We make inspection equipment and sell it to operators of gas stations and gas-field sites.
They want a wheeled robot to walk the patrol rounds for their staff where gas may be in the air.

1. Volume is 200 a year. It is a premium product: safety and uptime come before cost.
2. It carries a zoom camera and a thermal camera that look the same way, methane detection and a laser scanner. Looking level, the lenses sit at least 850 mm above the ground. They look all round without a limit, and at least 80° up and down. Each camera must also carry 0.5 kg of ice or a heavier lens.
3. It works in natural gas, group IIB, to the IEC 60079 series. The main enclosure must contain an ignition of 8 bar.
4. It lives outdoors: IP66, up to 40 °C in full sun.
5. It is at most 1,250 mm long, 750 mm wide and 1,300 mm high with the cameras at any angle. It weighs no more than 220 kg, for the sites' 250 kg hoists.
6. It turns round in an aisle 1.5 m wide, climbs 15° ramps, clears 60 mm and drives at 3 km/h or more.
7. It runs for 3 hours on a 48 V supply and recharges by itself at the existing dock. The dock has a wireless 48 V, 1 kW transmitter with an upright face of 240 × 168 mm, centred 204 mm above the paving. Nothing on the dock is higher than 300 mm.
8. People walk around it. It must stop by itself before it harms anyone, forwards and backwards.
9. Staff must be able to free a dead robot and push it away.
10. The electronics must be reachable with the wheels on.
11. We have machining, sheet metal, welding, painting, moulding and assembly shops. Our suppliers include foundries, forges, extruders, gear cutters, platers, electronics assemblers and the usual catalogue houses.

The designer's answer:

## Loads that a patrol brings

The list of pieces adds up to about 200 kg (chassis 152, wheels 4 × 7, head 9 + 11). I use that for every load, which is 490 N a wheel.

- Turning on the spot can ask no more than tyre slip: 0.8 × 490 N × 0.14 m = 55 N m a wheel.
- A 15° ramp asks 1,962 N × (sin 15° + 0.03) × 0.14 m / 4 = 20 N m a wheel.
- An ignition pushes on the lid out to its seal: 0.8 N/mm² × 800 × 446 mm = 285 kN.

## Layout: a strong box between four wheels

One flameproof hull holds battery, drives and electronics, and is also the frame. A fixed pedestal on its lid puts the lenses at 970 mm. That is above the 850 mm asked, so a lifting mast with a sliding flameproof joint isn't needed.

| Choice | Taken | Alternative | Why it loses |
|---|---|---|---|
| Turning | Skid steering, 620 mm wheelbase | Front wheels steered 30° | Radius 620 / tan 30° = 1,074 mm, so the circle is over 2 m in a 1.5 m aisle |
| Hull | Cast aluminium, about 70 kg with lid | Welded mild steel | Equal strength needs a 17 mm floor for 20: 70 × 17/20 × 7.85/2.68 = 174 kg, and the robot passes 220 kg |
| Wheel load | Bearings on a fixed sleeve | 25 mm shaft carried by the reducer | A 3 g bump would bring 1,470 N × 113 mm = 166 N m of bending into a reducer that is rated for torque only |
| Tilt drive | Upright motor and worm | Motor lying along the tilt shaft, with spur gears | Spur gears don't lock, so up to 2.5 N m of load could turn the head with the power off, and a brake has to be added |

## A hull that holds 8 bar

Sand-cast A356-T6 yields at about 165 MPa. The floor between the bulkheads is 337 mm across and 20 mm thick: as a clamped plate, 0.36 × 0.8 × 337² / 20² = 82 MPa. A proof test at 12 bar makes that 123 MPa; a floor of 18 mm would reach 152, close to yield. At 12 mm it would yield in the ignition itself. Ribs and axle pads let the side walls stay at 11 mm; the ribless end walls are 19 mm.

The lid lies on a flat flame path of 27 mm, with the O-ring outside it. Twenty-eight M10 screws of class 10.9 are tightened to 34 kN, against 285 / 28 = 10.2 kN each from the ignition. The lid is 13 mm thick, and 72 mm at its four ribs. I estimate 100 MPa in it and a joint opening of 0.10 mm at the mouth, still to be tested.

## Three kinds of axis

| Axis | Needs | Motor and gearing give | Bearings |
|---|---|---|---|
| Wheel | 20 N m on the ramp, 55 in a spot turn | 1.27 N m × 40 × 0.9 = 45.7, taken as 45 rated, 90 peak; reducer rated at 60 | 7009 and 6009, 38 mm apart; about 2.1 kN on the outer one in a skid |
| Pan | 0.3 N m from lens loads on a 15° slope, 0.3 to start (0.3 kg m² at 1 rad/s²), plus seal drag | 3 N m × 32/18 = 5.3, rated at 5 | Two 6005 |
| Tilt | Lens loads 1.3, lamps 0.9, cameras 0.3: 2.5 N m | 0.45 N m × 28 × 0.42 = 5.3, rated at 5 | Two 6804, about 130 N each: 60 of weight and 70 from the worm at 2.5 N m |

**Wheels.** A servo motor stands upright on each right-angle reducer inside the hull. The shaft passes through a close bore in the sleeve, a flame path of 35 mm. The wheel carrier is 7075, which outgrows its steel bearings by 75 × 40 K × 11.6 × 10⁻⁶ = 0.035 mm at 60 °C. Its seats are bored at least 0.048 mm under the rings' nominal 75 mm, so they stay tight up to there; the smallest rings, 0.013 mm under size, then have nothing in hand.

**Pan.** The column turns round a fixed hollow spindle. A slip ring makes the rotation endless.

**Tilt.** The worm's lead angle of 4.8° holds the head without a brake. Pins end the travel at ±95°, and the controller turns back at ±90°.

## Touching people gently

Scanner and ultrasonic sensors slow the robot to 0.1 m/s within 0.3 m of anything ahead. With 0.05 s of reaction and 5 m/s² of braking it stops in 5 + 1 = 6 mm, inside the safety edge's 10 mm stroke. The edge spans the full 650 mm across both tracks.

Astern, and at the bumper's corners in a spot turn, the limit is 0.1 m/s, and the rear sensors stop the robot when anything is within 0.15 m of them. The spoiler stands 26 mm behind them and braking takes 1 mm, which leaves (150 − 26 − 1) / 100 = 1.2 s to react. They are muted over the last 0.15 m onto the dock, where 8 N m a wheel still pushes with 4 × 8 / 0.14 = 229 N, and for 2 s after an operator's reset, both at 0.05 m/s. The tail's safety edge, not in the model yet, must stay live then. Set to 0.3 m, the rear sensors would stop every turn in a 1.5 m aisle, for it would need 2 × (0.52 + 0.30) = 1.64 m.

The front edge's bar is S355, 20 × 10 mm. Four wheels at rated torque push with 4 × 45 / 0.14 = 1,286 N, so I take 1,450 N. Two stays 250 mm apart keep the middle at 1,450 × 250 / 4 / 333 mm³ = 272 MPa, even if counted as freely supported. At peak torque the tyres slip at 0.8 × 1,962 = 1,570 N, which makes it 294 MPa, still below 355. A push on a corner, outside the stays, is worse: the bar steps in 82 mm there to its screws, and as a cantilever it would reach 1,570 × 82 / 333 = 387 MPa. How much the rest of the bar relieves it, and what the screw holes cost, has to be worked out before release; if it doesn't hold, the bar must be thicker or get a stay near each corner.

## Pieces and processes at 200 a year

| Pieces | Material | Process | What it asks |
|---|---|---|---|
| Hull, lid, rims | A356 | Sand cast, machined | Draft, and stock on the joint faces |
| Sleeves, wheel carriers | 7075-T6 | Turned, milled, anodised | Seats and flame paths on one axis |
| Shell, covers, panels, cowls, brackets, rails, sills | 5052-H32 | Laser cut, bent | Flat facets; 1.9 mm skins, 3.04 mm brackets |
| Bumper bar, stays | S355, S235 | Bent; sawn | Welded together |
| Head column, barrels, camera tubes, covers, base, tilt shaft, caps, necks | 304 | Turned; column, barrels and tubes welded | Barrels bored in line after welding |
| Pan hub, pinion plate, tilt plate, worm bridge, sleds, pedestal tube | 6061-T6 | Turned, milled or sawn | Plates piloted, so gears need no setting |
| Tray, motor plate, pedestal flanges | 5052-H32 | Laser cut, drilled | Pedestal top faced after welding |
| Axle shafts, worm, pinion | 42CrMo4 | Turned; pinion hobbed | Keyways in shafts and pinion |
| Spindle, drive hubs, spacers, pan gear | C45 | Turned; gear hobbed | Keyways in all but the spacers |

Dies for an 818 mm hull don't pay at 200 a year. Sand moulds do, and the foundry can vary the wall where pressure asks for it.

## Bought parts and wiring

I buy motors, reducers, bearings, seals, windows, sensors, lamps, antennas, the safety relay and the 48 V, 40 Ah pack. A stop board and a head board are our own.

All leads through the lid pass three socket boxes on potted bushings. Looped harnesses let the lid rise 300 mm before they are unplugged. The head's cable runs in a hose from pedestal to pan base, then through slip ring and hollow spindle. Camera and lamp leads go through the 11 mm bore of the tilt shaft.

## Building and opening it

Glands and lid dowels go into the hull first, then the sleeves, then gearmotors from inside, then the carriers with bearings pressed in on the bench. Battery and loaded tray follow, then the lid from above. Rails and pedestal stand on the lid, the shell on the rails and the cowl on the shell. The head is built on a bench and bolted on, then end brackets, covers, bumper, sills and wheels.

To open the hull, cowl and head come off, then the sills, because the side panels' lower lips reach under them, and then the shell. The lid goes up on its four eye bolts. The wheels stay on.

## Check against the brief

| Need | Verdict |
|---|---|
| 200 a year, premium | Processes suit the volume; not costed |
| Instruments; lens height 850 mm | Met: all carried; 970 mm with a level view |
| View all round, ±80° | Met in range: endless, ±90°; the pan seal's drag to be tested |
| 0.5 kg on each camera | Met: 2.5 of 5 N m |
| IIB, IEC 60079 | To be tested and certified |
| 8 bar | To be tested; sums and estimates stay below yield |
| IP66 | To be tested |
| 40 °C in sun | Wheel bearing seats stay tight to 60 °C, with nothing in hand for the smallest rings; how warm the carriers get in the sun has to be worked out, and above 60 °C their seats must be bored smaller; heat inside the fanless hull to be tested |
| 1,250 × 750 × 1,300 mm | Met without the extra safety edges: about 1,100 × 659 × 1,154, over the axles' end screws and with the shields at their highest; length and width to be checked with them |
| 220 kg | About 200 by estimate, before a thicker lid and extra safety edges; to be weighed with them, and the loads, which stand for 200, then have to be worked out again |
| 1.5 m aisle | Met by the sums: the bumper's corners sweep 1.29 m, and the rear sensors, which stop a turn within 0.15 m of a wall, need 2 × (0.52 + 0.15) = 1.34 m. That leaves 0.08 m a side for drift off the middle; stopping and drift to be tested, and the sweep to be checked with the extra safety edges. The turn may take 55 N m, above the rated 45, so only for short spells: half a turn takes π × 0.645 / 0.1 = 20 s |
| 15° ramp | Met: 20 of 45 N m |
| 60 mm clearance | Met: 71 mm under the sill screws; only the earthing strap trails |
| 3 km/h | Met: 75 rpm gives 1.1 m/s, 4 km/h |
| 3 hours | 1,920 Wh allows 640 W on average; to be tested |
| Dock | Receiver of 240 × 168 mm centred at 204 mm; docking to be tested |
| Safe near people | Ahead to be tested; missed astern and at the sides, see below |
| Freeing a dead robot | A tow switch and a 24 V inlet release the brakes; pushing force to be tested |
| Electronics with wheels on | Met, but head, sills and shell come off |

Weak spots, all still open:
- Tail and sides have no contact edge. Astern the robot relies on ultrasonic sensors and the limit of 0.1 m/s. Tail and sides must get safety edges like the front one, within whose stroke the robot stops at that speed. Their place, clear of dock and tyres and within 750 mm of width, has to be worked out.
- A proof test at 12 bar would bring the lid to an estimated 150 MPa, close to yield. It must be cast thicker, but its ribs stand 3 mm from the pedestal's foot and close under the leads. Where and by how much has to be worked out, and it draws on the 20 kg left below the weight limit.
- The pan has no brake and may drift on a slope without power. Its seal's drag is unmeasured; if that and the gearing don't hold the 0.3 N m of the lens loads, the pan motor needs a brake.
- The worm may creep under vibration. If it does so in a shaking test without power, the tilt motor must get a brake too.

The model that follows doesn't yet have the extra safety edges or the thicker lid. Both hold up its release, and so does the open sum for the bumper's corners.

design.py (build123d, millimetres) builds the pieces and their assembly, and ends with product, the parts list, where each made piece names the folder of its shop programs. Part 1 of 4:

FILE: design.py
"""Explosion-proof wheeled inspection robot: skid-steered flameproof chassis with a twin-camera pan-tilt head.

x points forward, y to the robot's left, z up. Hull and bodywork are drawn in the robot's own frame."""
from math import acos, atan2, cos, degrees, hypot, pi, radians, sin, sqrt, tan

from build123d import *


# ---- Standard sizes ----
PITCH = {3: 0.5, 4: 0.7, 5: 0.8, 6: 1, 8: 1.25, 10: 1.5, 12: 1.75}
TAP_DRILL = {3: 2.5, 4: 3.3, 5: 4.2, 6: 5, 8: 6.8, 10: 8.5}
CLEAR = {3: 3.4, 4: 4.5, 5: 5.5, 6: 6.6, 8: 9, 10: 11, 12: 12.5, 16: 16.5, 20: 20.5}
CLINCH_HOLE = 6.4  # M5 self-clinching nut
PRESS, SLIP = -0.02, 0.02  # reamed holes for ISO 2338 dowels
GLAND_D, GLAND_PITCH, GLAND_BORE, GLAND_HIGH = 20, 1.5, 12, 26  # M20 x 1.5 barrier gland
SKIN, PLATE, THICK_PLATE, FLANGE_PLATE, SHIELD_SHEET = 1.9, 3.04, 4.76, 7.94, 1.52  # stock gauges
SEAM = 0.1  # each sheet edge stands back by this from a seam
EARTH_WASHER, LUG_T, LUG_L = (5.3, 10, 0.6), 0.8, 18  # DIN 6798 A toothed washer on a masked seat, and the ring lug of a 4 mm2 lead
SIDES = (-1, 1)  # right, left

# ---- Running gear; z runs outward along the axle from the hull's machined face ----
AXLE_X, TYRE_D, TYRE_W, TYRE_Z = 310, 280, 80, 45
AXLE_Z, AXLE_FACE_Y = TYRE_D / 2, 200
TREAD_BLOCKS, TREAD_DEPTH = 18, 8
WHEEL_BOLTS, WHEEL_PCD, WHEEL_TURNS = 6, 90, (47, 47, 51, 51)
RIM_SEAT_D, RIM_BACK, RIM_FACE = 196, 107, 114
SPIGOT_D, SPIGOT_L = 90, 28  # flame path through the hull wall
FLANGE_W, FLANGE_D, FLANGE_T, FLANGE_HOLES = 112, 146, 12, 88  # clipped square flange
REDUCER_PCD, REDUCER_SCREWS, REDUCER_SINK = 70, 6, 18
STOPPER_D, STOPPER_PITCH, STOPPER_L, STOPPER_CORE, STOPPER_TAP = 12, 1.25, 10, 10.8, 12  # a flameproof plug of 8 threads shuts each reducer screw in
REDUCER_W, REDUCER_REACH, REDUCER_RATIO = 88, 94, 40
MOTOR_W, MOTOR_L, MOTOR_PCD, MOTOR_FLANGE = 60, 150, 70, 8  # 60 mm servo frame
NOSE_BEARINGS, SHAFT_BEARING, SHAFT_SEAL = (30, 68), -24, 89  # 7009 and 6009; a 6805 that floats in the sleeve, for the hub alone locates the shaft
AXLE_D, AXLE_ENDS, HUB_END = 25, (-70, 120.5), 121
KEY_W, KEY_H, KEY_SINK, AXLE_KEYS = 8, 7, 4, ((-49, 36), (108.5, 22))  # DIN 6885 A: middle, length
AXLE_TAP, CARRIER_TAP, END_PLATE_T = 16, 16, 4
# Turned sections are lists of corners: diameter, z, and a chamfer (a radius, if negative).
# A bearing ring whose load goes round sits tight; the other one slides.
SLEEVE = [(89.9, -SPIGOT_L, 1), (89.9, 0), (FLANGE_D, 0), (FLANGE_D, FLANGE_T), (55, FLANGE_T), (55, 30, 1), (44.99, 30), (44.99, 96, 1.2),
          (35, 96, 0.5), (35, SHAFT_SEAL), (30, SHAFT_SEAL), (30, 20), (28.2, 19), (28.2, SHAFT_BEARING + 8), (37.02, SHAFT_BEARING + 8), (37.02, -SPIGOT_L, 0.5)]
SLEEVE_GROOVE, SLEEVE_THREAD = (101.5, 4.763, 2.7), (45, 1.5, 96, 83)  # O-ring 98 x 3.53 in the flange's face, outside 26 of flame path: middle, width, depth; M45 x 1.5
AXLE = [(25.01, AXLE_ENDS[0], 1), (25.01, SHAFT_BEARING + 7), (28, SHAFT_BEARING + 7, 0.5), (28, 96, 0.4), (25.01, 96), (25.01, AXLE_ENDS[1], 1), (0, AXLE_ENDS[1]), (0, AXLE_ENDS[0])]
CARRIER_BORE, CARRIER_BAND = 74.94, (-0.018, 0.012)  # 75 S7: the aluminium keeps its grip on both outer rings up to 60 C
CARRIER = [(88, 18, 1), (88, 66), (106, 78), (106, 101, 1), (CARRIER_BORE, 101, 0.5), (CARRIER_BORE, 68), (69, 68), (69, 46), (CARRIER_BORE, 46), (CARRIER_BORE, 18, 1)]
SPACER = [(53, 46, 0.5), (53, 49), (68, 49, 0.5), (68, 53, 0.5), (53, 53), (53, 68, 0.5), (45.2, 68, 0.5), (45.2, 46, 0.5)]  # its collar centres it in the carrier until the sleeve enters
HUB = [(28.6, 96), (28.6, 98), (74.9, 98, 0.5), (74.9, 101), (106, 101, 0.5), (106, RIM_BACK, 0.5), (39.95, RIM_BACK), (39.95, HUB_END, 1), (25.03, HUB_END, 0.5), (25.03, 96, 0.3)]
END_PLATE = [(36, 0, 0.3), (36, END_PLATE_T, 1.5), (9, END_PLATE_T), (9, 0)]
RIM = [(RIM_SEAT_D, TYRE_Z + 4, 1.5), (RIM_SEAT_D, 118), (208, 118, 0.5), (208, 123, 1.5), (196, 123), (164, RIM_FACE), (40, RIM_FACE, 0.5),
       (40, RIM_BACK, 0.8), (180, RIM_BACK, -6), (186, TYRE_Z + 4, 0.5)]

# ---- Flameproof hull and lid; walls, ribs and screws are sized for an ignition of 8 bar inside ----
PAN_X = -15  # the pedestal stands on the lid
HULL_Z, HULL_TOP, HULL_X, HULL_Y, HULL_R = 78, 358, 392, 207, 24  # x and y outside, under the flange
HULL_WALL, HULL_END_WALL, DRAFT = 11, 19, 1
MOUTH_X, MOUTH_Y, MOUTH_R = HULL_X - HULL_END_WALL, HULL_Y - HULL_WALL, 17
RIM_W, RIM_T = 36, 30  # bolting flange: a flat flame path of 27, then the seal
RIM_X, RIM_Y, RIM_R, CLAMP_SINK = MOUTH_X + RIM_W, MOUTH_Y + RIM_W, 12, (14, 8)
CLAMP_HOLES = [(s * (RIM_X - RIM_R), t * (RIM_Y - RIM_R)) for s in SIDES for t in SIDES]  # outside the seal: screws hold hull and lid on the mill
PAD_X, PAD_Y, PAD_TOP, SPOT_W, SPOT_R = 248, 173, 202, 116, 10  # axle pads and their machined faces
AXLE_BORE_L = AXLE_FACE_Y - PAD_Y + 3  # through the pad and its draft
END_FLOOR, HULL_FLOOR, THICK_FLOOR_X = HULL_Z + 14, HULL_Z + 20, 200  # under the reducers, and under the battery
RIB_X, BULKHEAD_X, BULKHEAD_TOP, RIB_T, RIB_TOP = 57, 177, 246, 8, 345
RIB_EDGE = [(133.6, END_FLOOR - 1), (134.4, 135), (164, BULKHEAD_TOP), (166, RIB_TOP)]  # y, z; the foot stops the battery
TERMINAL_Z, BULKHEAD_WINDOW, BOSS_D = 200, 50, 16
LID_T, LID_FRAME, LID_FRAME_W, LID_PAD = 13, 25, 42, 22  # heights of skin, frame and pads above the flame path
LID_DRAFT, LID_FILLET, LID_WEB = 2, 5, (40, 110, 19)  # a web joins the pedestal's pad to the rib behind it
LID_RIBS, LID_RIB_T, LID_RIB_H, LID_SHOULDER = (-252, -126, 126, 252), 22, 72, 52  # the rails stand on the ribs' shoulders
LID_RIB, LID_SEAT_Y = [(104, LID_RIB_H), (135, LID_SHOULDER + 3), (183, LID_SHOULDER + 3), (197, LID_FRAME)], 144  # y, z; the seats are milled from this y outward
LID_TOP, RAIL_Z = HULL_TOP + LID_PAD, HULL_TOP + LID_SHOULDER
LID_SEAL_OUT, LID_SEAL_W, LID_SEAL_DEPTH, LID_SEAL_CORD = 29.4, 4.76, 2.7, 3.53  # the groove lies in the hull, open upward
LID_BOLT_OUT, LID_BOLT_TAP, LID_WASHER_T, LID_SPOT_D, LID_SPOT = 17, 20.5, 2, 22, 2  # blind holes, close to the wall
LID_BOLTS = [(x, s * (MOUTH_Y + LID_BOLT_OUT)) for s in SIDES for x in range(-336, 337, 84)] + [(s * (MOUTH_X + LID_BOLT_OUT), y) for s in SIDES for y in range(-160, 161, 80)]
LID_DOWELS, LID_DOWEL_D, LID_DOWEL_SINK = [(s * (MOUTH_X + LID_BOLT_OUT), 40) for s in SIDES], 8, 14  # they guide the lid down, one way round only
LID_GUIDE = (8.5, 12)  # the lid's holes for them
DRAIN_X, DRAIN_Y, DRAIN_W, DRAIN_R = (-210, -42, 42, 210), 120, 14, 3  # notches midway between the screws drain every bay to its floor, 9 below the pads
PAD_DRAIN, LID_EARTH, EARTH_TAP = (6.35, 2, 40, -60), (LID_RIBS[1], 0), 11  # a groove drains the pedestal: width, depth, inner radius, angle; the earth point
EYES, EYE_TAP = [(x, s * 88) for x in LID_RIBS[1:3] for s in SIDES], 15  # DIN 580 M8, 140 kg each: they lift the lid or the whole robot
SOCKET_BOXES = {"Antenna box": (189, -76), "Power box": (189, 0), "Sensor box": (189, 76)}
BOX_D, BOX_H, BOX_SOCKETS, BOX_PCD, BOX_PLUG_H, BOX_THREAD, BOX_BOSS_D = 70, 28, 10, 52, 12, (25, 1.5), 44  # M25 x 1.5 line bushing
END_GLAND_Z = 150
BATTERY, PAD_T, PAD_GAP = (330, 260, 143), 15, 10  # the foam is squeezed by a third
BUFFER, BUFFER_Z = (40, 30, 5), 118  # foam that takes up the play between the pack and the ribs
TRAY_X, TRAY_Y = 238, 160
BOSS_TOP = HULL_FLOOR + BATTERY[2] + PAD_GAP
TRAY_TOP = BOSS_TOP + THICK_PLATE
TRAY_FEET = [(s * 178, y) for s in SIDES for y in (-148, 0, 148)]
TRAY_WAYS, TRAY_WAY_D = [(s * 208, 0) for s in SIDES], 36
UNITS = {"Servo drive": ((56, 100, 48), [(s * 200, t * 76) for s in SIDES for t in SIDES]), "Computer": ((150, 116, 56), [(-88, -66)]),
         "Router": ((100, 70, 30), [(-112, 70)]), "Safety barrier": ((100, 40, 50), [(-112, 132)]), "Edge amplifier": ((40, 70, 50), [(-34, 70)]),
         "Contactor": ((44, 70, 52), [(22, 70)]), "Converter": ((100, 64, 34), [(110, 90)]), "Fuse block": ((100, 40, 30), [(110, 25)]),
         "Safety relay": ((100, 36, 50), [(0, 132)]), "Charge guard": ((100, 28, 30), [(110, 142)]), "Terminal strip": ((150, 28, 24), [(-80, 14)]),
         "Precharge relay": ((50, 36, 34), [(28, 10)]), "Antenna barrier": ((130, 26, 26), [(-88, -143)])}  # sizes and places on the tray
UNIT_INSET = 10  # fixing holes from a unit's edges
STOP_BOARD, STOP_BOARD_AT, STOP_BOARD_LIFT, BOARD_T = (140, 100), (85, -68), 12, 1.6
STOP_HOLES = [(x, t * 44) for x in (-64, 0, 64) for t in SIDES]
STOP_PLUGS = {name: (x, y) for y, names in ((40, ("supply", "inlet", "precharge", "contactor", "CAN", "beacon")), (-40, ("brake 1", "brake 2", "brake 3", "brake 4", "lamp 1", "lamp 2")))
              for x, name in zip((-48, -32, -16, 16, 32, 48), names)}
STOP_PLUGS |= {"run": (0, 30), "hold": (-12, -10), "tow feed": (-62, -8), "tow": (-62, -24)} | {f"drive {i}": (-44 + 10 * i, 12) for i in (1, 2, 3, 4)}

# ---- Bodywork; sizes are those of the inner faces ----
DECK_Z, DECK_SLOPE, DECK_REAR, BEVEL = 466, 2.2, -343, 28
SHELL_Y, CORNER_X, NOSE_X = 308, 460, 534
ARCH_Z, ARCH_X, CHIN, SKIN_LOW = 340, 226, 42, 243
TAIL_X, TAIL_Z, TAIL_FOOT, SPOILER_Z, SPOILER_TIP = -435, 426, -368, 408, (-515, 402)
RED_X, RED_KNEE, RED_LOW, RED_REAR, RED_NOTCH, RED_STRIPE, RED_BEVEL, RED_LIP = 132, 243, 131, -335, -12, 60, 17, 20
RED_SLOT, RED_SCREW_X = (102, 189, 30, 16), 104
RED_STUDS = [(-270, 425), (-60, 280), (90, 408), (430, 396)]
SILL_X, SILL_IN, SILL_SCREWS = 124, 162, (RIB_X, 180)
COVER_Y, COVER_X = 209, 375
FRONT_COVER = [(490, 294), (531, 232), (490, 82), (398, 82)]
REAR_COVER = [(-430, 334), (-485, 292), (-485, 97), (-460, 84), (-398, 84)]
COVER_SCREW_X, COVER_SCREW_PITCH, BUMPER_SCREW_BACK, BRACKET_Z = 448, 66, 26, {-1: 270, 1: 245}
BRACKET_H, BRACKET_L, BRACKET_HOLES = 92, 68, [(s * 150, t * 30) for s in SIDES for t in SIDES]
BUMPER_X, BUMPER_REAR, BUMPER_H, BUMPER_T, BUMPER_R, EDGE_T = 546, 410, 20, 10, 26, 22
BUMPER_STEP_X, BUMPER_KNEE = 473, 20  # the bar steps out ahead of the tyres, so that the edge spans both tracks
STAY_Y, STAY_D, STAY_WAY, EDGE_LEAD_Y = 125, 12, 16, 80
BUMPER_Y = AXLE_FACE_Y + TYRE_Z + TYRE_W - EDGE_T - BUMPER_T
BUMPER_Z = BRACKET_Z[1] - COVER_SCREW_PITCH / 2
CHARGER, CHARGER_Z, CHARGER_HOLES = (240, 168, 18), 204, [(s * 100, t * 60) for s in SIDES for t in SIDES]
STRAP_AT, WAY_D, CHARGER_OUTLET = (-430, -150), 14, (20, 16)
RAIL_Y, RAIL_ENDS, RAIL_FLANGE = 146, (-300, 426), 32
RAIL_TOPS, RAIL_WAY_Z = (-280, 40, 408), 434
HATCH_ENDS, HATCH_Y, HATCH_R = (-170, 246), 106, 20  # under the cowl: the way to the sockets and the lifting eyes
COWL_LOW, COWL_LOW_Y = [(-194, 0), (-160, 14), (241, 35), (274, 0)], (148, 131)
COWL_HIGH, COWL_HIGH_Y = [(-138, None), (-114, 39), (102, 77), (148, None)], (110, 85)  # its ends stand on the low tier
COWL_TAB, COWL_SEAM, COWL_HOLE_D = 20, 0.25, 125
COWL_SCREWS = [(x, s * 45) for s in SIDES for x in (COWL_LOW[0][0] - 0.6 * COWL_TAB, COWL_LOW[-1][0] + 0.6 * COWL_TAB)]
LONG_RODS, LONG_ROD, SHORT_ROD = [(x, -262) for x in (-156, 35, 221)], 176, 142
LEFT_ROD, TAIL_ROD = (250, 262), (-386, 250)
SATELLITE_AT, POST_H, SCANNER_X, SCANNER_PCD = (-250, -205), 90, 428, 60
AERIAL_SOCKET, AERIAL_WAY_X = (40, 12), 30  # the antenna's TNC socket, from the post and across; its lead drops in a sleeve to a grommet in the deck
SCANNER_RINGS, SCANNER_RING_H, SCANNER_EARTH = (40, 98), 14, (44.5, 14, -105)  # the earth screw on its base: radius, height, angle
POST = [(16, -14, 1.2), (16, 0), (20, 0), (20, POST_H), (15.875, POST_H), (15.875, POST_H + 16, 1.5), (0, POST_H + 16), (0, -14)]  # the top takes a 5/8-11 survey antenna
POST_THREADS = [(16, 1.5, -14, -1.8), (15.875, 2.309, POST_H + 16, POST_H + 3.5)]
GAS_AT, BEACON_AT, SPEAKER_AT, SWITCH_AT, STOP_Y = [(-300, -60), (-236, 95)], (-315, 95), (-195, 222), (-405, -120), -200
HEADLAMP_Z, SONAR_Y, SONAR_Z = 392, 120, 378
REAR_SONAR_Y, REAR_SONAR_Z, INLET_Y, EARTH_STUD_AT = 165, 250, 20, (-184, 0)

# ---- Pedestal and head; z is the height above the floor ----
PAN_POSE, TILT_Z, TILT_POSE = 7, 970, 2
PEDESTAL_D, PEDESTAL_WALL, PEDESTAL_TOP, TOP_PLATE_T = 120, 8, 714, 7.5
PEDESTAL_L = PEDESTAL_TOP - LID_TOP - FLANGE_PLATE - TOP_PLATE_T
FOOT_D, FOOT_BORE, FOOT_PCD, FOOT_SCREWS = 190, 100, 170, 6
HEAD_FOOT_D, HEAD_FOOT_T, HEAD_PCD, HEAD_SCREWS = 156, 8, 138, 4
DOWEL_D, DOWEL_L, LEADS_OUT_Z = 6, 14, 444  # two dowels at each flange keep the pan's zero
HOSE_IN_Z, HOSE_OUT_Z, HOSE_D, HOSE_X, GROMMET_D, PICKUP_Z = 597, 748, 14, -252, 20, 670
BASE_D, COLUMN_D, COLUMN_BORE, COLUMN_FOOT, COLUMN_TOP = 112, 100, 88, 800, 1040
BASE_FLOOR = 767  # the hub's skirt reaches down to 1 above it
PAN_BASE = [(HEAD_FOOT_D, PEDESTAL_TOP, 0.5), (HEAD_FOOT_D, PEDESTAL_TOP + HEAD_FOOT_T, 1), (BASE_D, PEDESTAL_TOP + HEAD_FOOT_T), (BASE_D, 799, 1.5),
            (92, 799, 1), (92, BASE_FLOOR), (30, BASE_FLOOR, 0.5), (30, 762, 0.5), (88, 762), (88, PEDESTAL_TOP, 0.5)]
BASE_GROOVE, GLAND_SEAT = (120.5, 3.175, 1.9), (30, 2.5)  # O-ring 118 x 2.5, outside 14 of flame path: middle, width, depth; spot face and its depth
SPINDLE_FOOT, SPINDLE_SEAT, SPINDLE_PCD, SLIP_RING_PCD = 752, 762, 56, 35
SPINDLE = [(68, SPINDLE_FOOT, 0.5), (68, SPINDLE_SEAT, 0.5), (30.02, SPINDLE_SEAT), (30.02, 772, 0.5), (25.01, 772), (25.01, 824.5, 0.5), (20, 824.5), (20, 841, 0.3),
           (17, 841), (17, 850, 0.8), (14, 850), (14, 857.5, 0.4), (10, 857.5), (10, SPINDLE_FOOT)]  # its pilot is pressed into the base
GEAR_SEAT_D, SPINDLE_THREAD, PAN_KEY = 20, (17, 1, 850, 842.3), (4, 14, 833, 2.4)  # M17 x 1; key width, length, middle, depth
PAN_BEARINGS, HUB_FLOOR, HUB_TOP, HUB_RECESS = (772, 813), 826, 832, 84  # two 6005
# The skirt turns in the base's bore of 92 H7. Anodised, it leaves 0.09 a side, and 0.05 when warm and off centre by the play of its bearings.
HUB_SKIRT_D, HUB_D, HUB_LEAD_IN = 91.8, 91.9, 1  # h7
HUB_FOOT, HUB_RELIEF = BASE_FLOOR + 1, 80  # the relief clears the tips of the spindle's screws
PAN_HUB = [(HUB_SKIRT_D, HUB_FOOT, 0.8), (HUB_SKIRT_D, COLUMN_FOOT - 0.5), (HUB_D, COLUMN_FOOT), (HUB_D, HUB_TOP, HUB_LEAD_IN), (HUB_RECESS, HUB_TOP, 0.5), (HUB_RECESS, HUB_FLOOR),
           (47.01, HUB_FLOOR, 0.5), (47.01, 813), (41, 813), (41, 784), (47.01, 784), (47.01, 771, 0.5), (HUB_RELIEF, 771), (HUB_RELIEF, HUB_FOOT, 0.5)]
PAN_HUB_GROOVE = (87.6, 794, 797.4)  # O-ring 87 x 2.5, outside 25 of flame path
COLUMN_SCREW_Z, COLUMN_GROOVE = 809, (95.8, 813.6, 817)  # O-ring 91 x 2.5 lies in the column, above its screws and outside 14 of flame path
PAN_SPACER = [(31, 784, 0.3), (31, 813, 0.3), (25.2, 813, 0.3), (25.2, 784, 0.3)]
COVER_THREAD, COVER_PITCH, COVER_REACH, COVER_SEAL_D, COVER_GROOVE_D, COVER_GROOVE_W = 90, 2, 29, 90.4, 85.6, 4  # M90 x 2, O-ring 85 x 3
SPANNER_HOLE, SPANNER_Z, LOCK_D, LOCK_BACK = (4, 3.5), {"dome": 4, "bezel": 10, "rear cap": 4}, 3, 8  # two blind holes for a hook spanner, and a locking screw
COLUMN = [(108, COLUMN_FOOT, 1), (108, 826), (COLUMN_D, 852), (COLUMN_D, COLUMN_TOP, 0.3), (COVER_SEAL_D, COLUMN_TOP, 0.5), (COVER_SEAL_D, COLUMN_TOP - COVER_GROOVE_W),
          (COLUMN_BORE, COLUMN_TOP - COVER_GROOVE_W), (COLUMN_BORE, HUB_TOP), (92, HUB_TOP), (92, COLUMN_FOOT, 0.5)]
COLUMN_WINDOW = 40
DOME = [(COVER_THREAD, -COVER_REACH, 1.5), (COVER_THREAD, 0), (COLUMN_D, 0, 0.3), (COLUMN_D, 14, -9), (40, 20, -60), (0, 20), (0, 11), (81, 11), (81, -COVER_REACH, 0.5)]
PILLAR_XY, PILLARS, PILLAR_STUD, SEAT_T = 26.5, (25, 65, 55, 8), 14, 7
PILLAR_PLACES = [(s * PILLAR_XY, t * PILLAR_XY) for s in SIDES for t in SIDES]
PAN_PLATE_Z = HUB_FLOOR + SEAT_T + PILLARS[0]
TILT_PLATE_Z = PAN_PLATE_Z + THICK_PLATE + PILLARS[1]
BRIDGE_Z = TILT_PLATE_Z + SEAT_T + PILLARS[2]
HEAD_BOARD_Z = BRIDGE_Z + SEAT_T + PILLARS[3]
MOTOR_PLATE_D, PLATE_WAYS, BUSH_D, ENCODER_EARS = 86, [(0, 0), (-32, 0)], 11, 20
PINION_PLATE = [(HUB_RECESS - 0.05, 0, 0.5), (HUB_RECESS - 0.05, SEAT_T, 0.3), (30, SEAT_T), (30, 0)]  # piloted in the hub
PINION_BEARING, PINION_SEAT = (8, 16, 5), (16.02, 14)  # a 688 carries the end of the pinion's shaft
WORM_PLATE = [(COLUMN_BORE - 0.06, 0, 0.5), (COLUMN_BORE - 0.06, SEAT_T, 0.3), (0, SEAT_T), (0, 0)]  # the column's bore centres both plates of the worm
GEARMOTOR_D, GEARMOTOR_L, GEARMOTOR_PILOT, GEARMOTOR_PCD = 36, 34, 20, 28  # the length is without the gearbox
GEARBOXES, GEARMOTOR_SHAFTS, PINION_KEY = (38, 28), (35, 20), (2, 14, 18)  # pan and tilt; key width, length, middle
GEAR_MODULE, GEAR_TEETH, PINION_TEETH, BACKLASH = 1, 32, 18, 0.08
WORM_MODULE, WHEEL_TEETH, WORM_ANGLE, WORM_LEAD, WORM_BACKLASH = 1.25, 28, 4.8, 3.94, 0.08
GEAR_CENTRES = GEAR_MODULE * (GEAR_TEETH + PINION_TEETH) / 2
WHEEL_PITCH_D = WORM_MODULE * WHEEL_TEETH / cos(radians(WORM_ANGLE))
WORM_PITCH_D = 2 * GEAR_CENTRES - WHEEL_PITCH_D
GEAR = [(29, 0, 0.3), (29, 8.5), (34, 8.5), (34, 17.5), (20.05, 17.5, 0.3), (20.05, 0, 0.6)]
GEAR_Z = PAN_BEARINGS[1] + 12
PINION, PINION_Z, PINION_FACE, PINION_SCREW = [(20, 0), (20, 9), (15, 9), (15, 21, 0.5), (8, 21, 0.4), (8, 0, 0.4)], GEAR_Z + GEAR[1][1], 9, 15.5
WORM_TEETH, WORM_BORE, WORM_SCREW, WORM_SHOULDER, WORM_END, WORM_TAP = (21, 47), 13, 6, 54, 60.8, 7
WORM = [(17.4, 0, 0.5), (17.4, WORM_TEETH[1]), (11, WORM_TEETH[1]), (11, WORM_SHOULDER), (7.98, WORM_SHOULDER), (7.98, WORM_END, 0.3), (0, WORM_END), (0, 0)]
WORM_NECK = (11.6, 15, WORM_TEETH[0])
WORM_BEARING, WORM_BEARING_FLANGE, BRIDGE_GAP = (8, 22, 7), (25, 1.5), (43, 8, 7)  # F608; the gap's width, end and corner radius
KEEPERS = [(s * 16, GEAR_CENTRES) for s in SIDES]  # two washers hold the bearing's flange down
WORM_Z = BRIDGE_Z + SEAT_T - WORM_BEARING[2] - WORM_SHOULDER
WHEEL_FACE, WHEEL_RIM_D, WHEEL_HUB, WHEEL_SCREW, WHEEL_KEY = 12, 38.6, (30, 20), 13, (4, 20, 7, 2.4)  # key width, length, middle, depth
HEAD_BOARD_D, HEAD_BOARD_NOTCH = 86, (24, 14)
HEAD_PLUGS = {"supply": (-9, -10), "motor supply": (9, -10), "data": (0, -22.5), "pan motor": (-32, -10), "tilt motor": (32, -10), "pan encoder": (-33, 10), "tilt encoder": (33, 10),
              "camera 1": (-6, 34), "camera 2": (6, 34), "lamp 1": (-16.5, 30), "lamp 2": (16.5, 30)}  # the motors' plugs pass the gap in the worm's plates, all others a bore of 9
# Along the tilt axis, z runs outward from the column's middle.
BARREL_D, BARREL_BORE, BARREL_END, CAP_END, CAP_PCD, CAP_SINK, BARREL_TAP = 90, 66, 69, 74, 78, 9.1, 9
BARREL_SEAT, BARREL_RELIEF = 51, 65  # the seat is bored after welding
BARREL = [(BARREL_D, 20), (BARREL_D, BARREL_END, 0.5), (BARREL_BORE, BARREL_END, 0.8), (BARREL_BORE, BARREL_SEAT), (BARREL_RELIEF, BARREL_SEAT), (BARREL_RELIEF, 20)]
TILT_BEARING_Z, TILT_FLOAT = 62, 0.05  # a 6804 is pressed against each shoulder of the shaft; the caps leave this float a side
TILT_SHAFT_D, JOURNAL_D, TILT_SHAFT_BORE, TILT_COLLAR = 22, 20.01, 11, (26, 3)  # the worm wheel lies between the collar and a circlip
WHEEL_CLIP, WHEEL_CLIP_GROOVE = (29, 1.2), (21, WHEEL_HUB[1], WHEEL_HUB[1] + 1.3)  # DIN 471, 22 x 1.2
TILT_CAP = [(30, 36, 0.5), (30, 51.5), (65.95, 51.5, 0.5), (65.95, BARREL_END), (BARREL_D, BARREL_END, 0.5), (BARREL_D, CAP_END, 1), (32, CAP_END, 0.5), (32, TILT_BEARING_Z - TILT_FLOAT),
            (27, TILT_BEARING_Z - TILT_FLOAT), (27, 61.5), (TILT_SHAFT_D + 0.2, 61.5), (TILT_SHAFT_D + 0.2, 36, 0.3)]  # its close bore is a flame path of 25
TILT_CAP_GROOVE = (62.8, 65.5, 68.2)  # O-ring 62 x 2, outside 13.5 of flame path
TILT_STOP, STOP_R, STOP_PIN, STOP_SLOT = 95, 20.5, (4, 10, 4), (4.763, 3.5)  # a pin in each neck runs in a slot of the cap: diameter, length, proud; width, depth
STOP_SLOT_ARC = TILT_STOP - degrees((STOP_SLOT[0] - STOP_PIN[0]) / 2 / STOP_R)
TILT_SHAFT_END, TILT_WAY, FLAT_DEPTH, FLAT_L = 106, -16, 1, 9
COTTER_Z, COTTER_D, COTTER_Y, COTTER_FLAT, COTTER_TAPER, COTTER_SEAT = 82, 9, 11.5, 8, 3, (15, -17)  # a taper cotter wedges each neck on a notch of the shaft
TILT_SHAFT = [(JOURNAL_D, -TILT_SHAFT_END, 0.8), (JOURNAL_D, -TILT_BEARING_Z), (TILT_SHAFT_D, -TILT_BEARING_Z, 0.3), (TILT_SHAFT_D, -WHEEL_FACE / 2 - TILT_COLLAR[1]),
              (TILT_COLLAR[0], -WHEEL_FACE / 2 - TILT_COLLAR[1], 0.3), (TILT_COLLAR[0], -WHEEL_FACE / 2, 0.3), (TILT_SHAFT_D, -WHEEL_FACE / 2), (TILT_SHAFT_D, TILT_BEARING_Z, 0.3),
              (JOURNAL_D, TILT_BEARING_Z), (JOURNAL_D, TILT_SHAFT_END, 0.8), (TILT_SHAFT_BORE, TILT_SHAFT_END), (TILT_SHAFT_BORE, -TILT_SHAFT_END)]  # the journals are ground to k5
# An O-ring on each side of the cotter keeps the rain out: 17 x 1.5 on the shaft, and 20 x 1.5 in the neck, outside 15 of flame path. Neither crosses the hole or the notch as the neck goes on.
JOURNAL_GROOVE, NECK_GROOVE = (17.7, 72, 74.2), (22.4, 88, 90.2)
NECK_D, CAMERA_X, CAMERA_D, CAMERA_BORE, CAMERA_HALF = 50, 135, 96, 88, 110
NECK_FACE, NECK_END = 75, TILT_SHAFT_END + 1
NECK = [(23.4, 69), (23.4, 69.5), (25, 70), (25, NECK_FACE), (NECK_D, NECK_FACE, 1), (NECK_D, NECK_END, 0.5), (20.03, NECK_END, 0.5), (20.03, 69, 0.6)]
CAMERA_TUBE = [(CAMERA_D, -CAMERA_HALF, 0.3), (CAMERA_D, CAMERA_HALF, 0.3), (COVER_SEAL_D, CAMERA_HALF, 0.5), (COVER_SEAL_D, CAMERA_HALF - COVER_GROOVE_W),
               (CAMERA_BORE, CAMERA_HALF - COVER_GROOVE_W), (CAMERA_BORE, COVER_GROOVE_W - CAMERA_HALF), (COVER_SEAL_D, COVER_GROOVE_W - CAMERA_HALF), (COVER_SEAL_D, -CAMERA_HALF, 0.5)]
WINDOW_D, WINDOW_T, WINDOW_Z, WINDOW_BORE = 79.8, 8, 7, 80
CLIP_GROOVE, CLIP_T = (83.5, WINDOW_Z - 2.65, WINDOW_Z), 2.5  # DIN 472 ring behind the cemented window
BEZEL = [(COVER_THREAD, -COVER_REACH, 1.5), (COVER_THREAD, 0), (CAMERA_D, 0, 0.3), (CAMERA_D, 18, 2), (75, 18, 1.5), (75, WINDOW_Z + WINDOW_T), (WINDOW_BORE, WINDOW_Z + WINDOW_T), (WINDOW_BORE, -COVER_REACH, 0.5)]
REAR_CAP = [(COVER_THREAD, -COVER_REACH, 1.5), (COVER_THREAD, 0), (CAMERA_D, 0, 0.3), (CAMERA_D, 10, -4), (0, 10), (0, 5), (81, 5), (81, -COVER_REACH, 0.5)]
SLED_W, SLED_T, SLED_ENDS, SLED_SCREWS, SLED_TAP, CAMERA_SCREWS = 30, 10, (-68, 78), (-8, 8), 8, (22, 44)
SLED_Y = -sqrt((CAMERA_BORE / 2 - 0.2) ** 2 - (SLED_W / 2) ** 2)  # its corners clear the bore by 0.2
LUG_TOP = -27
SHIELD_LIFT, SHIELD_ENDS, SHIELD_R, SHIELD_ARC, SHIELD_FLAT, SHIELD_LIP = 22, (-125, 170), 46, 75, 20, 6
SHIELD_POST_D, SHIELD_POST_SEAT, SHIELD_POSTS, SHIELD_TAP = 16, 0.8, (-62, 62), 9  # welded on, so that no hole passes the flameproof wall
SHIELD_POST = [(SHIELD_POST_D, -SHIELD_POST_SEAT), (SHIELD_POST_D, SHIELD_LIFT, 0.4), (0, SHIELD_LIFT), (0, -SHIELD_POST_SEAT)]
LAMP_DROP, LAMP_D, LAMP_L, LAMP_FRONT, LAMP_THREAD = 96, 62, 76, 16, (16, 1.5)
LAMP_HOLE, LAMP_SEAT, LAMP_STUB = 24, 56, (32, 52)  # the seat from the camera's axis, the stub from the lamp's
LAMP_BOSS = [(LAMP_HOLE - 0.2, CAMERA_BORE / 2), (LAMP_HOLE - 0.2, LAMP_SEAT, 0.5), (LAMP_THREAD[0], LAMP_SEAT), (LAMP_THREAD[0], CAMERA_BORE / 2)]


# ---- Places ----
def facing(origin, z, x=None):
    return Plane(origin, x_dir=x, z_dir=z).location


def up(z, turn=0):
    return Location((0, 0, z), (0, 0, turn))


def circle(pcd, count, start=0):
    return [(pcd / 2 * cos(radians(start + 360 * i / count)), pcd / 2 * sin(radians(start + 360 * i / count))) for i in range(count)]


def spots(points, z=0):
    return [Location((x, y, z)) for x, y in points]


def radial(radius, z, angle):
    return up(z, angle) * facing((radius, 0, 0), (1, 0, 0), (0, 0, 1))


def deck_z(x):
    return DECK_Z - x * tan(radians(DECK_SLOPE))


def on_deck(x, y):
    return DECK * Location((x, y, SKIN))


def under(place, depth):
    return place * Location((0, 0, -depth)) * FLIP


def on_end_wall(s, y, z):
    """On the hull's drafted front (1) or rear (-1) wall."""
    return facing((s * (HULL_X - (HULL_TOP - z) * tan(radians(DRAFT))), y, z), (s * cos(radians(DRAFT)), 0, -sin(radians(DRAFT))), (0, s, 0))


def on_facet(a, b, share, y):
    """Outside the facet of an end cover that runs from a to b."""
    along, s = Vector(b[0] - a[0], 0, b[1] - a[1]), 1 if a[0] > 0 else -1
    return facing(Vector(a[0], y, a[1]) + along * share, (-s * along.Z, 0, s * along.X), (0, 1, 0)) * up(SKIN)


FLIP = Location((0, 0, 0), (180, 0, 0))
DECK = Location((0, 0, DECK_Z), (0, DECK_SLOPE, 0))
AXLES = [facing((x, s * AXLE_FACE_Y, AXLE_Z), (0, s, 0), (-s, 0, 0)) for x in (-AXLE_X, AXLE_X) for s in SIDES]
WHEELS = [axle * up(0, turn) for axle, turn in zip(AXLES, WHEEL_TURNS)]
REDUCERS = [axle * up(-SPIGOT_L) for axle in AXLES]
MOTORS = [reducer * facing((0, REDUCER_W / 2, -REDUCER_REACH), (0, 1, 0), (1, 0, 0)) for reducer in REDUCERS]
FLANGE_SCREWS = [(s * FLANGE_HOLES / 2, t * FLANGE_HOLES / 2) for s in SIDES for t in SIDES]
GLANDS = [on_end_wall(s, 0, END_GLAND_Z) for s in SIDES]
DRAINS = [*[facing((x, s * RIM_Y, LID_T), (0, -s, 0), (s, 0, 0)) for s in SIDES for x in DRAIN_X],
          *[facing((s * RIM_X, t * DRAIN_Y, LID_T), (-s, 0, 0), (0, -s, 0)) for s in SIDES for t in SIDES]]
BUFFERS = [*[facing((x * RIB_X, s * BATTERY[1] / 2, BUFFER_Z), (0, s, 0), (1, 0, 0)) for s in SIDES for x in SIDES],
           *[facing((s * BATTERY[0] / 2, y * 80, BUFFER_Z), (s, 0, 0), (0, 1, 0)) for s in SIDES for y in SIDES]]
TRAY = up(TRAY_TOP)
UNIT_HOLES = {name: [(s * (size[0] / 2 - UNIT_INSET), s * (size[1] / 2 - UNIT_INSET)) for s in SIDES] for name, (size, _) in UNITS.items()}
TRAY_HOLES = [(x + u, y + v) for name, (_, places) in UNITS.items() for x, y in places for u, v in UNIT_HOLES[name]]
STOP_PILLARS = [(STOP_BOARD_AT[0] + x, STOP_BOARD_AT[1] + y) for x, y in STOP_HOLES]
TRAY_DRILLED = [(TRAY_HOLES, CLEAR[4]), (STOP_PILLARS, CLEAR[3])]
BRACKETS = [on_end_wall(s, 0, BRACKET_Z[s]) for s in SIDES]
BRACKET_REACH = COVER_SCREW_X - HULL_X
BRACKET_NUTS = [facing((s * COVER_Y, t * COVER_SCREW_PITCH / 2, BRACKET_REACH - back), (s, 0, 0)) for s in SIDES for t, back in ((1, 0), (-1, 0), (-1, BUMPER_SCREW_BACK))]
REAR_SCREWS = [BRACKETS[0] * BRACKET_NUTS[i] * up(SKIN) for i in range(6)]
FRONT_SCREWS = [BRACKETS[1] * BRACKET_NUTS[i] * up(SKIN) for i in (0, 3)]
BUMPER_SCREWS = [BRACKETS[1] * BRACKET_NUTS[i] * up(SKIN + BUMPER_T) for i in (1, 2, 4, 5)]
BUMPER_HOLES = [*[(place, CLEAR[6]) for place in BUMPER_SCREWS], (facing((BUMPER_X + BUMPER_T, EDGE_LEAD_Y, BUMPER_Z), (1, 0, 0)), 7)]
FRONT_WAY, *STAY_WAYS = [on_facet(*FRONT_COVER[1:3], (FRONT_COVER[1][1] - BUMPER_Z) / (FRONT_COVER[1][1] - FRONT_COVER[2][1]), y) for y in (EDGE_LEAD_Y, -STAY_Y, STAY_Y)]
STAYS = [facing((BUMPER_X, s * STAY_Y, BUMPER_Z), (-1, 0, 0)) for s in SIDES]
STAY_L = BUMPER_X - (on_end_wall(1, 0, BUMPER_Z + STAY_D / 2) * up(PLATE)).position.X
CHARGER_AT = facing((REAR_COVER[1][0] - SKIN, 0, CHARGER_Z), (-1, 0, 0), (0, -1, 0))
STRAP = facing((*STRAP_AT, REAR_COVER[-1][1] - SKIN), (0, 0, -1), (-1, 0, 0))
RED_Y = SHELL_Y + SKIN
RED_SCREWS = {s: [facing((x, s * (RED_Y - RED_LIP / 2), RED_LOW - RED_LIP / 2), (0, s, -1)) * up(SKIN) for x in (-RED_SCREW_X, RED_SCREW_X)] for s in SIDES}
STUDS = {s: [facing((x, s * (RED_Y + SKIN), z), (0, -s, 0)) for x, z in RED_STUDS] for s in SIDES}
SILL_HOLES = [(x * SILL_SCREWS[0], s * SILL_SCREWS[1]) for s in SIDES for x in SIDES]
RAIL_FOOT_HOLES = {s: [(x, s * (RAIL_Y + RAIL_FLANGE / 2 + 2)) for x in LID_RIBS] for s in SIDES}
RAIL_SCREWS = {s: [on_deck(x, s * (RAIL_Y - RAIL_FLANGE / 2 - 3)) for x in RAIL_TOPS] for s in SIDES}
RAIL_WAYS = {s: facing((SOCKET_BOXES["Power box"][0], s * (RAIL_Y + PLATE), RAIL_WAY_Z), (0, s, 0)) for s in SIDES}
SHORT_RODS = [on_deck(*LEFT_ROD), *[Location((TAIL_ROD[0], s * TAIL_ROD[1], TAIL_Z + SKIN)) for s in SIDES]]
RODS = [on_deck(*p) for p in LONG_RODS] + SHORT_RODS
SWITCH = Location((*SWITCH_AT, TAIL_Z + SKIN))
STOP, INLET = [facing(((DECK_REAR + TAIL_FOOT) / 2, y, (deck_z(DECK_REAR) + TAIL_Z) / 2), (TAIL_Z - deck_z(DECK_REAR), 0, DECK_REAR - TAIL_FOOT)) * up(SKIN) for y in (STOP_Y, INLET_Y)]
HEADLAMPS = [facing(((CORNER_X + NOSE_X) / 2, s * (SHELL_Y - (NOSE_X - CORNER_X) / 2), HEADLAMP_Z - 12), (1, s, 0)) * up(SKIN) for s in SIDES]
SONARS = [facing((NOSE_X + SKIN, s * SONAR_Y, SONAR_Z), (1, 0, 0)) for s in SIDES]
REAR_SONARS = [facing((REAR_COVER[1][0] - SKIN, s * REAR_SONAR_Y, REAR_SONAR_Z), (-1, 0, 0)) for s in SIDES]
EARTH_POINTS = [under(on_deck(*EARTH_STUD_AT), SKIN), Location((*LID_EARTH, HULL_TOP + LID_RIB_H), (0, 0, 90))]
DECK_FITTINGS = [on_deck(*p) for p in (SATELLITE_AT, *GAS_AT, BEACON_AT, SPEAKER_AT)] + [SWITCH, STOP, INLET]
SCANNER = on_deck(SCANNER_X, 0)
AERIAL_WAY = on_deck(SATELLITE_AT[0] + AERIAL_WAY_X, SATELLITE_AT[1])
PEDESTAL = Location((PAN_X, 0, 0))
PEDESTAL_WAYS = [radial(PEDESTAL_D / 2, HOSE_IN_Z, 180), radial(PEDESTAL_D / 2, LEADS_OUT_Z, 0)]
FOOT_HOLES, FOOT_DOWELS, HEAD_DOWELS = circle(FOOT_PCD, FOOT_SCREWS, 30), circle(FOOT_PCD, 2), circle(HEAD_PCD, 2, 90)
PAN = PEDESTAL * up(0, PAN_POSE)
TILT = PAN * Location((0, 0, TILT_Z), (-TILT_POSE, 0, 0))
BARRELS = [PAN * facing((0, 0, TILT_Z), (s, 0, 0), (0, 0, 1)) for s in SIDES]
NECKS = [TILT * facing((0, 0, 0), (s, 0, 0), (0, 0, 1)) for s in SIDES]
COTTERED = [neck * up(0, COTTER_TAPER) for neck in NECKS]
COTTER_AT = facing((COTTER_SEAT[1], COTTER_Y, COTTER_Z), (-1, 0, 0), (0, 0, 1))
STOP_PIN_AT = up(NECK_FACE, -COTTER_TAPER) * Location((STOP_R, 0, 0)) * FLIP
SHAFT_FLATS = [radial(TILT_SHAFT_D / 2 - FLAT_DEPTH, WHEEL_SCREW, 0), *[radial(COTTER_FLAT, s * COTTER_Z, s * 90) for s in SIDES]]
CAMERAS = [TILT * facing((s * CAMERA_X, 0, 0), (0, -1, 0), (1, 0, 0)) for s in SIDES]
CAMERA_TUBES = [CAMERAS[0] * Location((0, 0, 0), (0, 180, 0)), CAMERAS[1]]
BEZELS = [camera * up(CAMERA_HALF) for camera in CAMERAS]
REAR_CAPS = [camera * FLIP * up(CAMERA_HALF) for camera in CAMERAS]
LAMPS = [camera * Location((0, -LAMP_DROP, 0)) for camera in CAMERAS]
TUBE_TOPS = [radial(CAMERA_D / 2, z, 90) for z in SHIELD_POSTS]
TUBE_LOCKS = [radial(CAMERA_D / 2, s * (CAMERA_HALF - LOCK_BACK), -90) for s in SIDES]
COLUMN_LOCK = radial(COLUMN_D / 2, COLUMN_TOP - LOCK_BACK, 90)

LUG_HOLES = [(x, SLED_Y + SLED_T / 2) for x in SLED_SCREWS]
COLUMN_SCREWS = [radial(COLUMN[0][0] / 2, COLUMN_SCREW_Z, 90 * i) for i in range(4)]
MOTOR_PLATE_HOLES = [(PILLAR_PLACES, CLEAR[4]), ([(x, y - GEAR_CENTRES) for x, y in circle(GEARMOTOR_PCD, 4, 45)] + circle(2 * ENCODER_EARS, 2), CLEAR[3])]
TILT_MOTOR_HOLES = [(x, y + GEAR_CENTRES) for x, y in circle(GEARMOTOR_PCD, 4, 45)]
PAN_MOTOR = PAN * Location((0, -GEAR_CENTRES, PAN_PLATE_Z + THICK_PLATE)) * FLIP
TILT_MOTOR = PAN * Location((0, GEAR_CENTRES, TILT_PLATE_Z))
PINION_TURN = PAN_POSE * GEAR_TEETH / PINION_TEETH - 360 / PINION_TEETH  # in mesh, with its set screw clear of the pillars
WORM_TURN = -32
PINION_AT = PAN * Location((0, -GEAR_CENTRES, PINION_Z), (0, 0, PINION_TURN))
WORM_AT = PAN * Location((0, GEAR_CENTRES, WORM_Z), (0, 0, WORM_TURN))
BOTTOM = (Align.CENTER, Align.CENTER, Align.MIN)
TOP = (Align.CENTER, Align.CENTER, Align.MAX)


# ---- Features that many pieces share ----
def contour(corners):
    """A turned section's points (radius, z, bend), with its chamfers and radii worked in; bend is the radius of an arc that ends there, positive if it turns left."""
    points = []
    for i, (d, z, *edge) in enumerate(corners):
        here = Vector(d / 2, z)
        back, ahead = [(Vector(q[0] / 2, q[1]) - here).normalized() for q in (corners[i - 1], corners[(i + 1) % len(corners)])]
        if not edge:
            points.append((here.X, here.Y, 0))
            continue
        radius = max(-edge[0], 0)
        reach = radius / tan(acos(back.dot(ahead)) / 2) if radius else edge[0]
        a, b = here + back * reach, here + ahead * reach
        points += [(a.X, a.Y, 0), (b.X, b.Y, radius if ahead.cross(back).Z > 0 else -radius)]
    return points


def turned(corners):
    points = contour(corners)
    with BuildSketch(Plane.XZ) as sketch:
        with BuildLine():
            for a, b in zip(points, points[1:] + points[:1]):
                RadiusArc(a[:2], b[:2], -b[2]) if b[2] else Line(a[:2], b[:2])
        make_face()
    return sketch.sketch


def band(inner, outer, z0, z1):
    return turned([(outer, z0), (outer, z1), (inner, z1), (inner, z0)])


def groove(d, z0, z1):
    return band(d, d + 12, z0, z1)


def tapped(d, depth):
    """A blind tapped hole below z = 0: the thread, three pitches of drilled hole and the drill's point."""
    core, floor = TAP_DRILL[d], depth + 3 * PITCH[d]
    with BuildPart() as hole:
        revolve(turned([(0, -floor - core / 2 / tan(radians(70))), (core, -floor), (core, -depth), (d, -depth), (d, 1), (0, 1)]), Axis.Z)
    return hole.part


def blind(d, depth):
    """A reamed blind hole below z = 0, with the drilled hole and its point under it."""
    core, floor = d - 0.2, depth + 1.5
    with BuildPart() as hole:
        revolve(turned([(0, -floor - core / 2 / tan(radians(70))), (core, -floor), (core, -depth), (d, -depth), (d, 1), (0, 1)]), Axis.Z)
    return hole.part


def drilled(d, depth):
    """A drilled hole below z = 0, with the point of a twist drill."""
    with BuildPart() as hole:
        revolve(turned([(0, -depth - d / 2 / tan(radians(59))), (d, -depth), (d, 1), (0, 1)]), Axis.Z)
    return hole.part


def keyway(width, length, floor, middle):
    """A DIN 6885 A slot along z, open toward +x."""
    with BuildPart() as slot:
        with BuildSketch(Plane((floor, 0, middle), x_dir=(0, 0, 1), z_dir=(1, 0, 0))):
            SlotOverall(length, width)
        extrude(amount=width)
    return slot.part


def teeth(module, count, backlash, helix=0, tip=None):
    """An involute wheel of 20 degrees, with a tooth on +x."""
    pitch, pressure = module * count / 2 / cos(radians(helix)), atan2(tan(radians(20)), cos(radians(helix)))
    base, root, tip = pitch * cos(pressure), pitch - 1.25 * module, tip or pitch + module
    involute = lambda angle: tan(angle) - angle
    half = lambda r: pi / 2 / count - backlash / 2 / pitch + involute(pressure) - involute(acos(min(base / r, 1)))
    radii = [max(base, root) + (tip - max(base, root)) * i / 4 for i in range(5)]
    polar = lambda r, angle: (r * cos(angle), r * sin(angle))
    with BuildSketch() as sketch:
        with BuildLine():
            for a in [2 * pi * i / count for i in range(count)]:
                for s in SIDES:
                    Spline([polar(r, a + s * half(r)) for r in radii])
                    if root < base:
                        Line(polar(root, a + s * half(root)), polar(base, a + s * half(base)))
                ThreePointArc(polar(tip, a - half(tip)), polar(tip, a), polar(tip, a + half(tip)))
                ThreePointArc(polar(root, a + half(root)), polar(root, a + pi / count), polar(root, a + 2 * pi / count - half(root)))
        make_face()
    return sketch.sketch


def folded(facets, thickness, side, radius=None):
    """Sheet metal from its flat facets. The first two corners of each later facet are its bend on an earlier one; the metal lies toward `side` of the first."""
    radius = radius or thickness
    facets = [[Vector(p) for p in facet] for facet in facets]
    whole = [Face(Wire.make_polygon(facet)) for facet in facets]
    normals = [whole[0].normal_at() * (1 if whole[0].normal_at().dot(Vector(side)) > 0 else -1)]
    faces, bends = [Face(f.outer_wire().offset_2d(-SEAM, Kind.INTERSECTION)) for f in whole], []
    for child, (a, b, *_) in list(enumerate(facets))[1:]:
        middle, along = (a + b) / 2, (b - a).normalized()
        parent = next(i for i in range(child) if whole[i].distance_to(middle) < 1e-4)
        into = {i: next(u for u in (whole[i].normal_at().cross(along) * s for s in SIDES) if whole[i].distance_to(middle + u * 0.5) < 1e-4) for i in (parent, child)}
        axis, angle = into[child].cross(into[parent]).normalized(), acos(-into[parent].dot(into[child]))
        normals.append(normals[parent].rotate(Axis((0, 0, 0), axis), degrees(angle)))
        centre = radius + thickness if into[child].dot(normals[parent]) > 0 else -radius
        back = abs(centre) * tan(angle / 2)
        for i, u in into.items():
            ends = [a - along * thickness, b + along * thickness]
            faces[i] -= Face(Wire.make_polygon([ends[0] - u, ends[1] - u, ends[1] + u * back, ends[0] + u * back]))
            for end, on in ((a, -along), (b, along)):
                shared = any((end - p).length < 1e-4 for k, facet in enumerate(facets) if k not in (0, child) for p in facet[:2])
                if shared or whole[i].distance_to(end + on * (back + 2 * thickness) + u * 0.05) < 1e-4:  # corner relief
                    faces[i] -= Face(Wire.make_circle(hypot(back, back) + 1.5 * thickness, Plane(end, z_dir=normals[i])))
        bends.append((parent, a, along, into, back, centre, axis, angle))
    with BuildPart() as sheet:
        for face, normal in zip(faces, normals):
            extrude(max(face.faces(), key=lambda f: f.area), thickness, normal)
        for parent, a, along, into, back, centre, axis, angle in bends:
            spans = [[(Vector(v) - a).dot(along) for v in faces[i].vertices() if abs((Vector(v) - a).dot(u) - back) < 1e-4] for i, u in into.items()]
            p, q = [a + into[parent] * back + along * s for s in (max(map(min, spans)), min(map(max, spans)))]
            wall = normals[parent] * thickness
            revolve(Face(Wire.make_polygon([p, q, q + wall, p + wall])), Axis(p + normals[parent] * centre, axis), degrees(angle))
    return sheet.part


def strip(path, y0, y1, first=0):
    """Facets across y along a path of (x, z) points; the one that starts at point `first` stays flat."""
    facet = lambda a, b: [(a[0], y0, a[1]), (a[0], y1, a[1]), (b[0], y1, b[1]), (b[0], y0, b[1])]
    return [facet(path[i], path[i + 1]) for i in range(first, len(path) - 1)] + [facet(path[i], path[i - 1]) for i in range(first, 0, -1)]


def lengthwise(path, x0, x1, first=0):
    """The same along x, from a path of (y, z) points."""
    return [[(x, y, z) for y, x, z in facet] for facet in strip(path, x0, x1, first)]


def punch(places, d, depth=12):
    """Tools for holes through the sheet at these places."""
    return [place * Cylinder(d / 2, depth, mode=Mode.PRIVATE) for place in places]


# ---- Hull ----
def hull_rib(x, edge):
    """A drafted rib across the hull, open between its two inner edges."""
    foot, half = END_FLOOR - 1, RIB_T / 2 + (RIB_TOP - END_FLOOR + 1) * tan(radians(DRAFT))
    with BuildPart() as rib:
        with BuildSketch(Plane.XZ):
            Polygon((x - half, foot), (x + half, foot), (x + RIB_T / 2, RIB_TOP), (x - RIB_T / 2, RIB_TOP), align=None)
        extrude(amount=HULL_Y - 8, both=True)
        with BuildSketch(Plane.YZ.offset(x)):
            Polygon(*edge, *[(-y, z) for y, z in edge[::-1]], align=None)
        extrude(amount=2 * half, both=True, mode=Mode.SUBTRACT)
    return rib.part


def hull_casting(stock=0):
    """The hull as cast, with machining stock on its top and under its floor."""
    top, lean = HULL_TOP + stock, tan(radians(DRAFT))
    with BuildPart() as tub:
        with BuildSketch(Plane.XY.offset(HULL_TOP)):
            RectangleRounded(2 * HULL_X, 2 * HULL_Y, HULL_R)
        extrude(amount=HULL_Z - HULL_TOP, taper=DRAFT)
        fillet(tub.faces().sort_by(Axis.Z)[0].edges(), 5)
        if stock:
            extrude(tub.faces().sort_by(Axis.Z)[0], stock, taper=10)
        with BuildSketch(Plane.XY.offset(top)):
            RectangleRounded(2 * (RIM_X + stock * lean), 2 * (RIM_Y + stock * lean), RIM_R + stock * lean)
        extrude(amount=-RIM_T - stock, taper=DRAFT)
        fillet(tub.faces().filter_by(Plane.XY).sort_by(Axis.Z)[-2].inner_wires()[0].edges(), 4)
        with BuildPart(mode=Mode.SUBTRACT) as room:
            with BuildSketch(Plane.XY.offset(top)):
                RectangleRounded(2 * (MOUTH_X + stock * lean), 2 * (MOUTH_Y + stock * lean), MOUTH_R + stock * lean)
            extrude(amount=END_FLOOR - top, taper=DRAFT)
            fillet(room.faces().sort_by(Axis.Z)[0].edges(), 4)
        with BuildSketch(Plane.XY.offset(PAD_TOP)):  # axle pads
            with GridLocations(PAD_X + HULL_X - 12, PAD_Y + HULL_Y - 9, 2, 2):
                RectangleRounded(HULL_X - 12 - PAD_X, HULL_Y - 9 - PAD_Y, 8)
        extrude(amount=END_FLOOR - 2 - PAD_TOP, taper=-DRAFT)
        with BuildSketch(Plane.XZ):  # the thick floor runs out in a ramp
            Polygon(*[(s * (THICK_FLOOR_X + run), z) for s, run, z in ((-1, 28, END_FLOOR - 1), (1, 28, END_FLOOR - 1), (1, 0, HULL_FLOOR), (-1, 0, HULL_FLOOR))], align=None)
        extrude(amount=HULL_Y - 8, both=True)
        add([hull_rib(s * RIB_X, RIB_EDGE) for s in SIDES] + [hull_rib(s * BULKHEAD_X, RIB_EDGE[2:]) for s in SIDES])
        with Locations(*spots(TRAY_FEET, END_FLOOR)):
            Cone(BOSS_D / 2 + (BOSS_TOP - END_FLOOR) * lean, BOSS_D / 2, BOSS_TOP - END_FLOOR, align=BOTTOM)
        with Locations(*[facing((s * BULKHEAD_X, 0, TERMINAL_Z), (1, 0, 0)) for s in SIDES]):
            Cylinder(BULKHEAD_WINDOW / 2, 40, mode=Mode.SUBTRACT)
    return tub.part


def make_hull():
    with BuildPart() as hull:
        add(hull_casting())
        with BuildSketch(Plane.XY.offset(HULL_TOP)):
            RectangleRounded(*lid_seal_path(LID_SEAL_W / 2))
            RectangleRounded(*lid_seal_path(-LID_SEAL_W / 2), mode=Mode.SUBTRACT)
        extrude(amount=-LID_SEAL_DEPTH, mode=Mode.SUBTRACT)
        with Locations(*spots(LID_BOLTS, HULL_TOP)):
            add(tapped(10, LID_BOLT_TAP), mode=Mode.SUBTRACT)
        with Locations(*spots(LID_DOWELS, HULL_TOP)):
            add(blind(LID_DOWEL_D + PRESS, LID_DOWEL_SINK), mode=Mode.SUBTRACT)
        with Locations(*spots(CLAMP_HOLES, HULL_TOP)):
            Hole(CLEAR[6] / 2, RIM_T + 1)
        with BuildSketch(*[Plane(axle) for axle in AXLES]):
            with Locations((0, -SPOT_R)):
                RectangleRounded(SPOT_W, SPOT_W + 2 * SPOT_R, SPOT_R)
        extrude(amount=10, mode=Mode.SUBTRACT)
        with Locations(*AXLES):
            CounterSinkHole(SPIGOT_D / 2, SPIGOT_D / 2 + 1, AXLE_BORE_L, 90)
            with Locations(*FLANGE_SCREWS):
                add(tapped(8, 15), mode=Mode.SUBTRACT)
        with Locations(*spots(TRAY_FEET, BOSS_TOP), *[p * FLIP for p in spots(SILL_HOLES, HULL_Z)], *[b * p for b in BRACKETS for p in spots(BRACKET_HOLES)]):
            add(tapped(6, 11), mode=Mode.SUBTRACT)
        with Locations(*GLANDS):
            Hole(GLAND_D / 2, HULL_END_WALL + 2)
    return hull.part


def lid_seal_path(grow=0):
    out = LID_SEAL_OUT + grow
    return 2 * (MOUTH_X + out), 2 * (MOUTH_Y + out), MOUTH_R + out
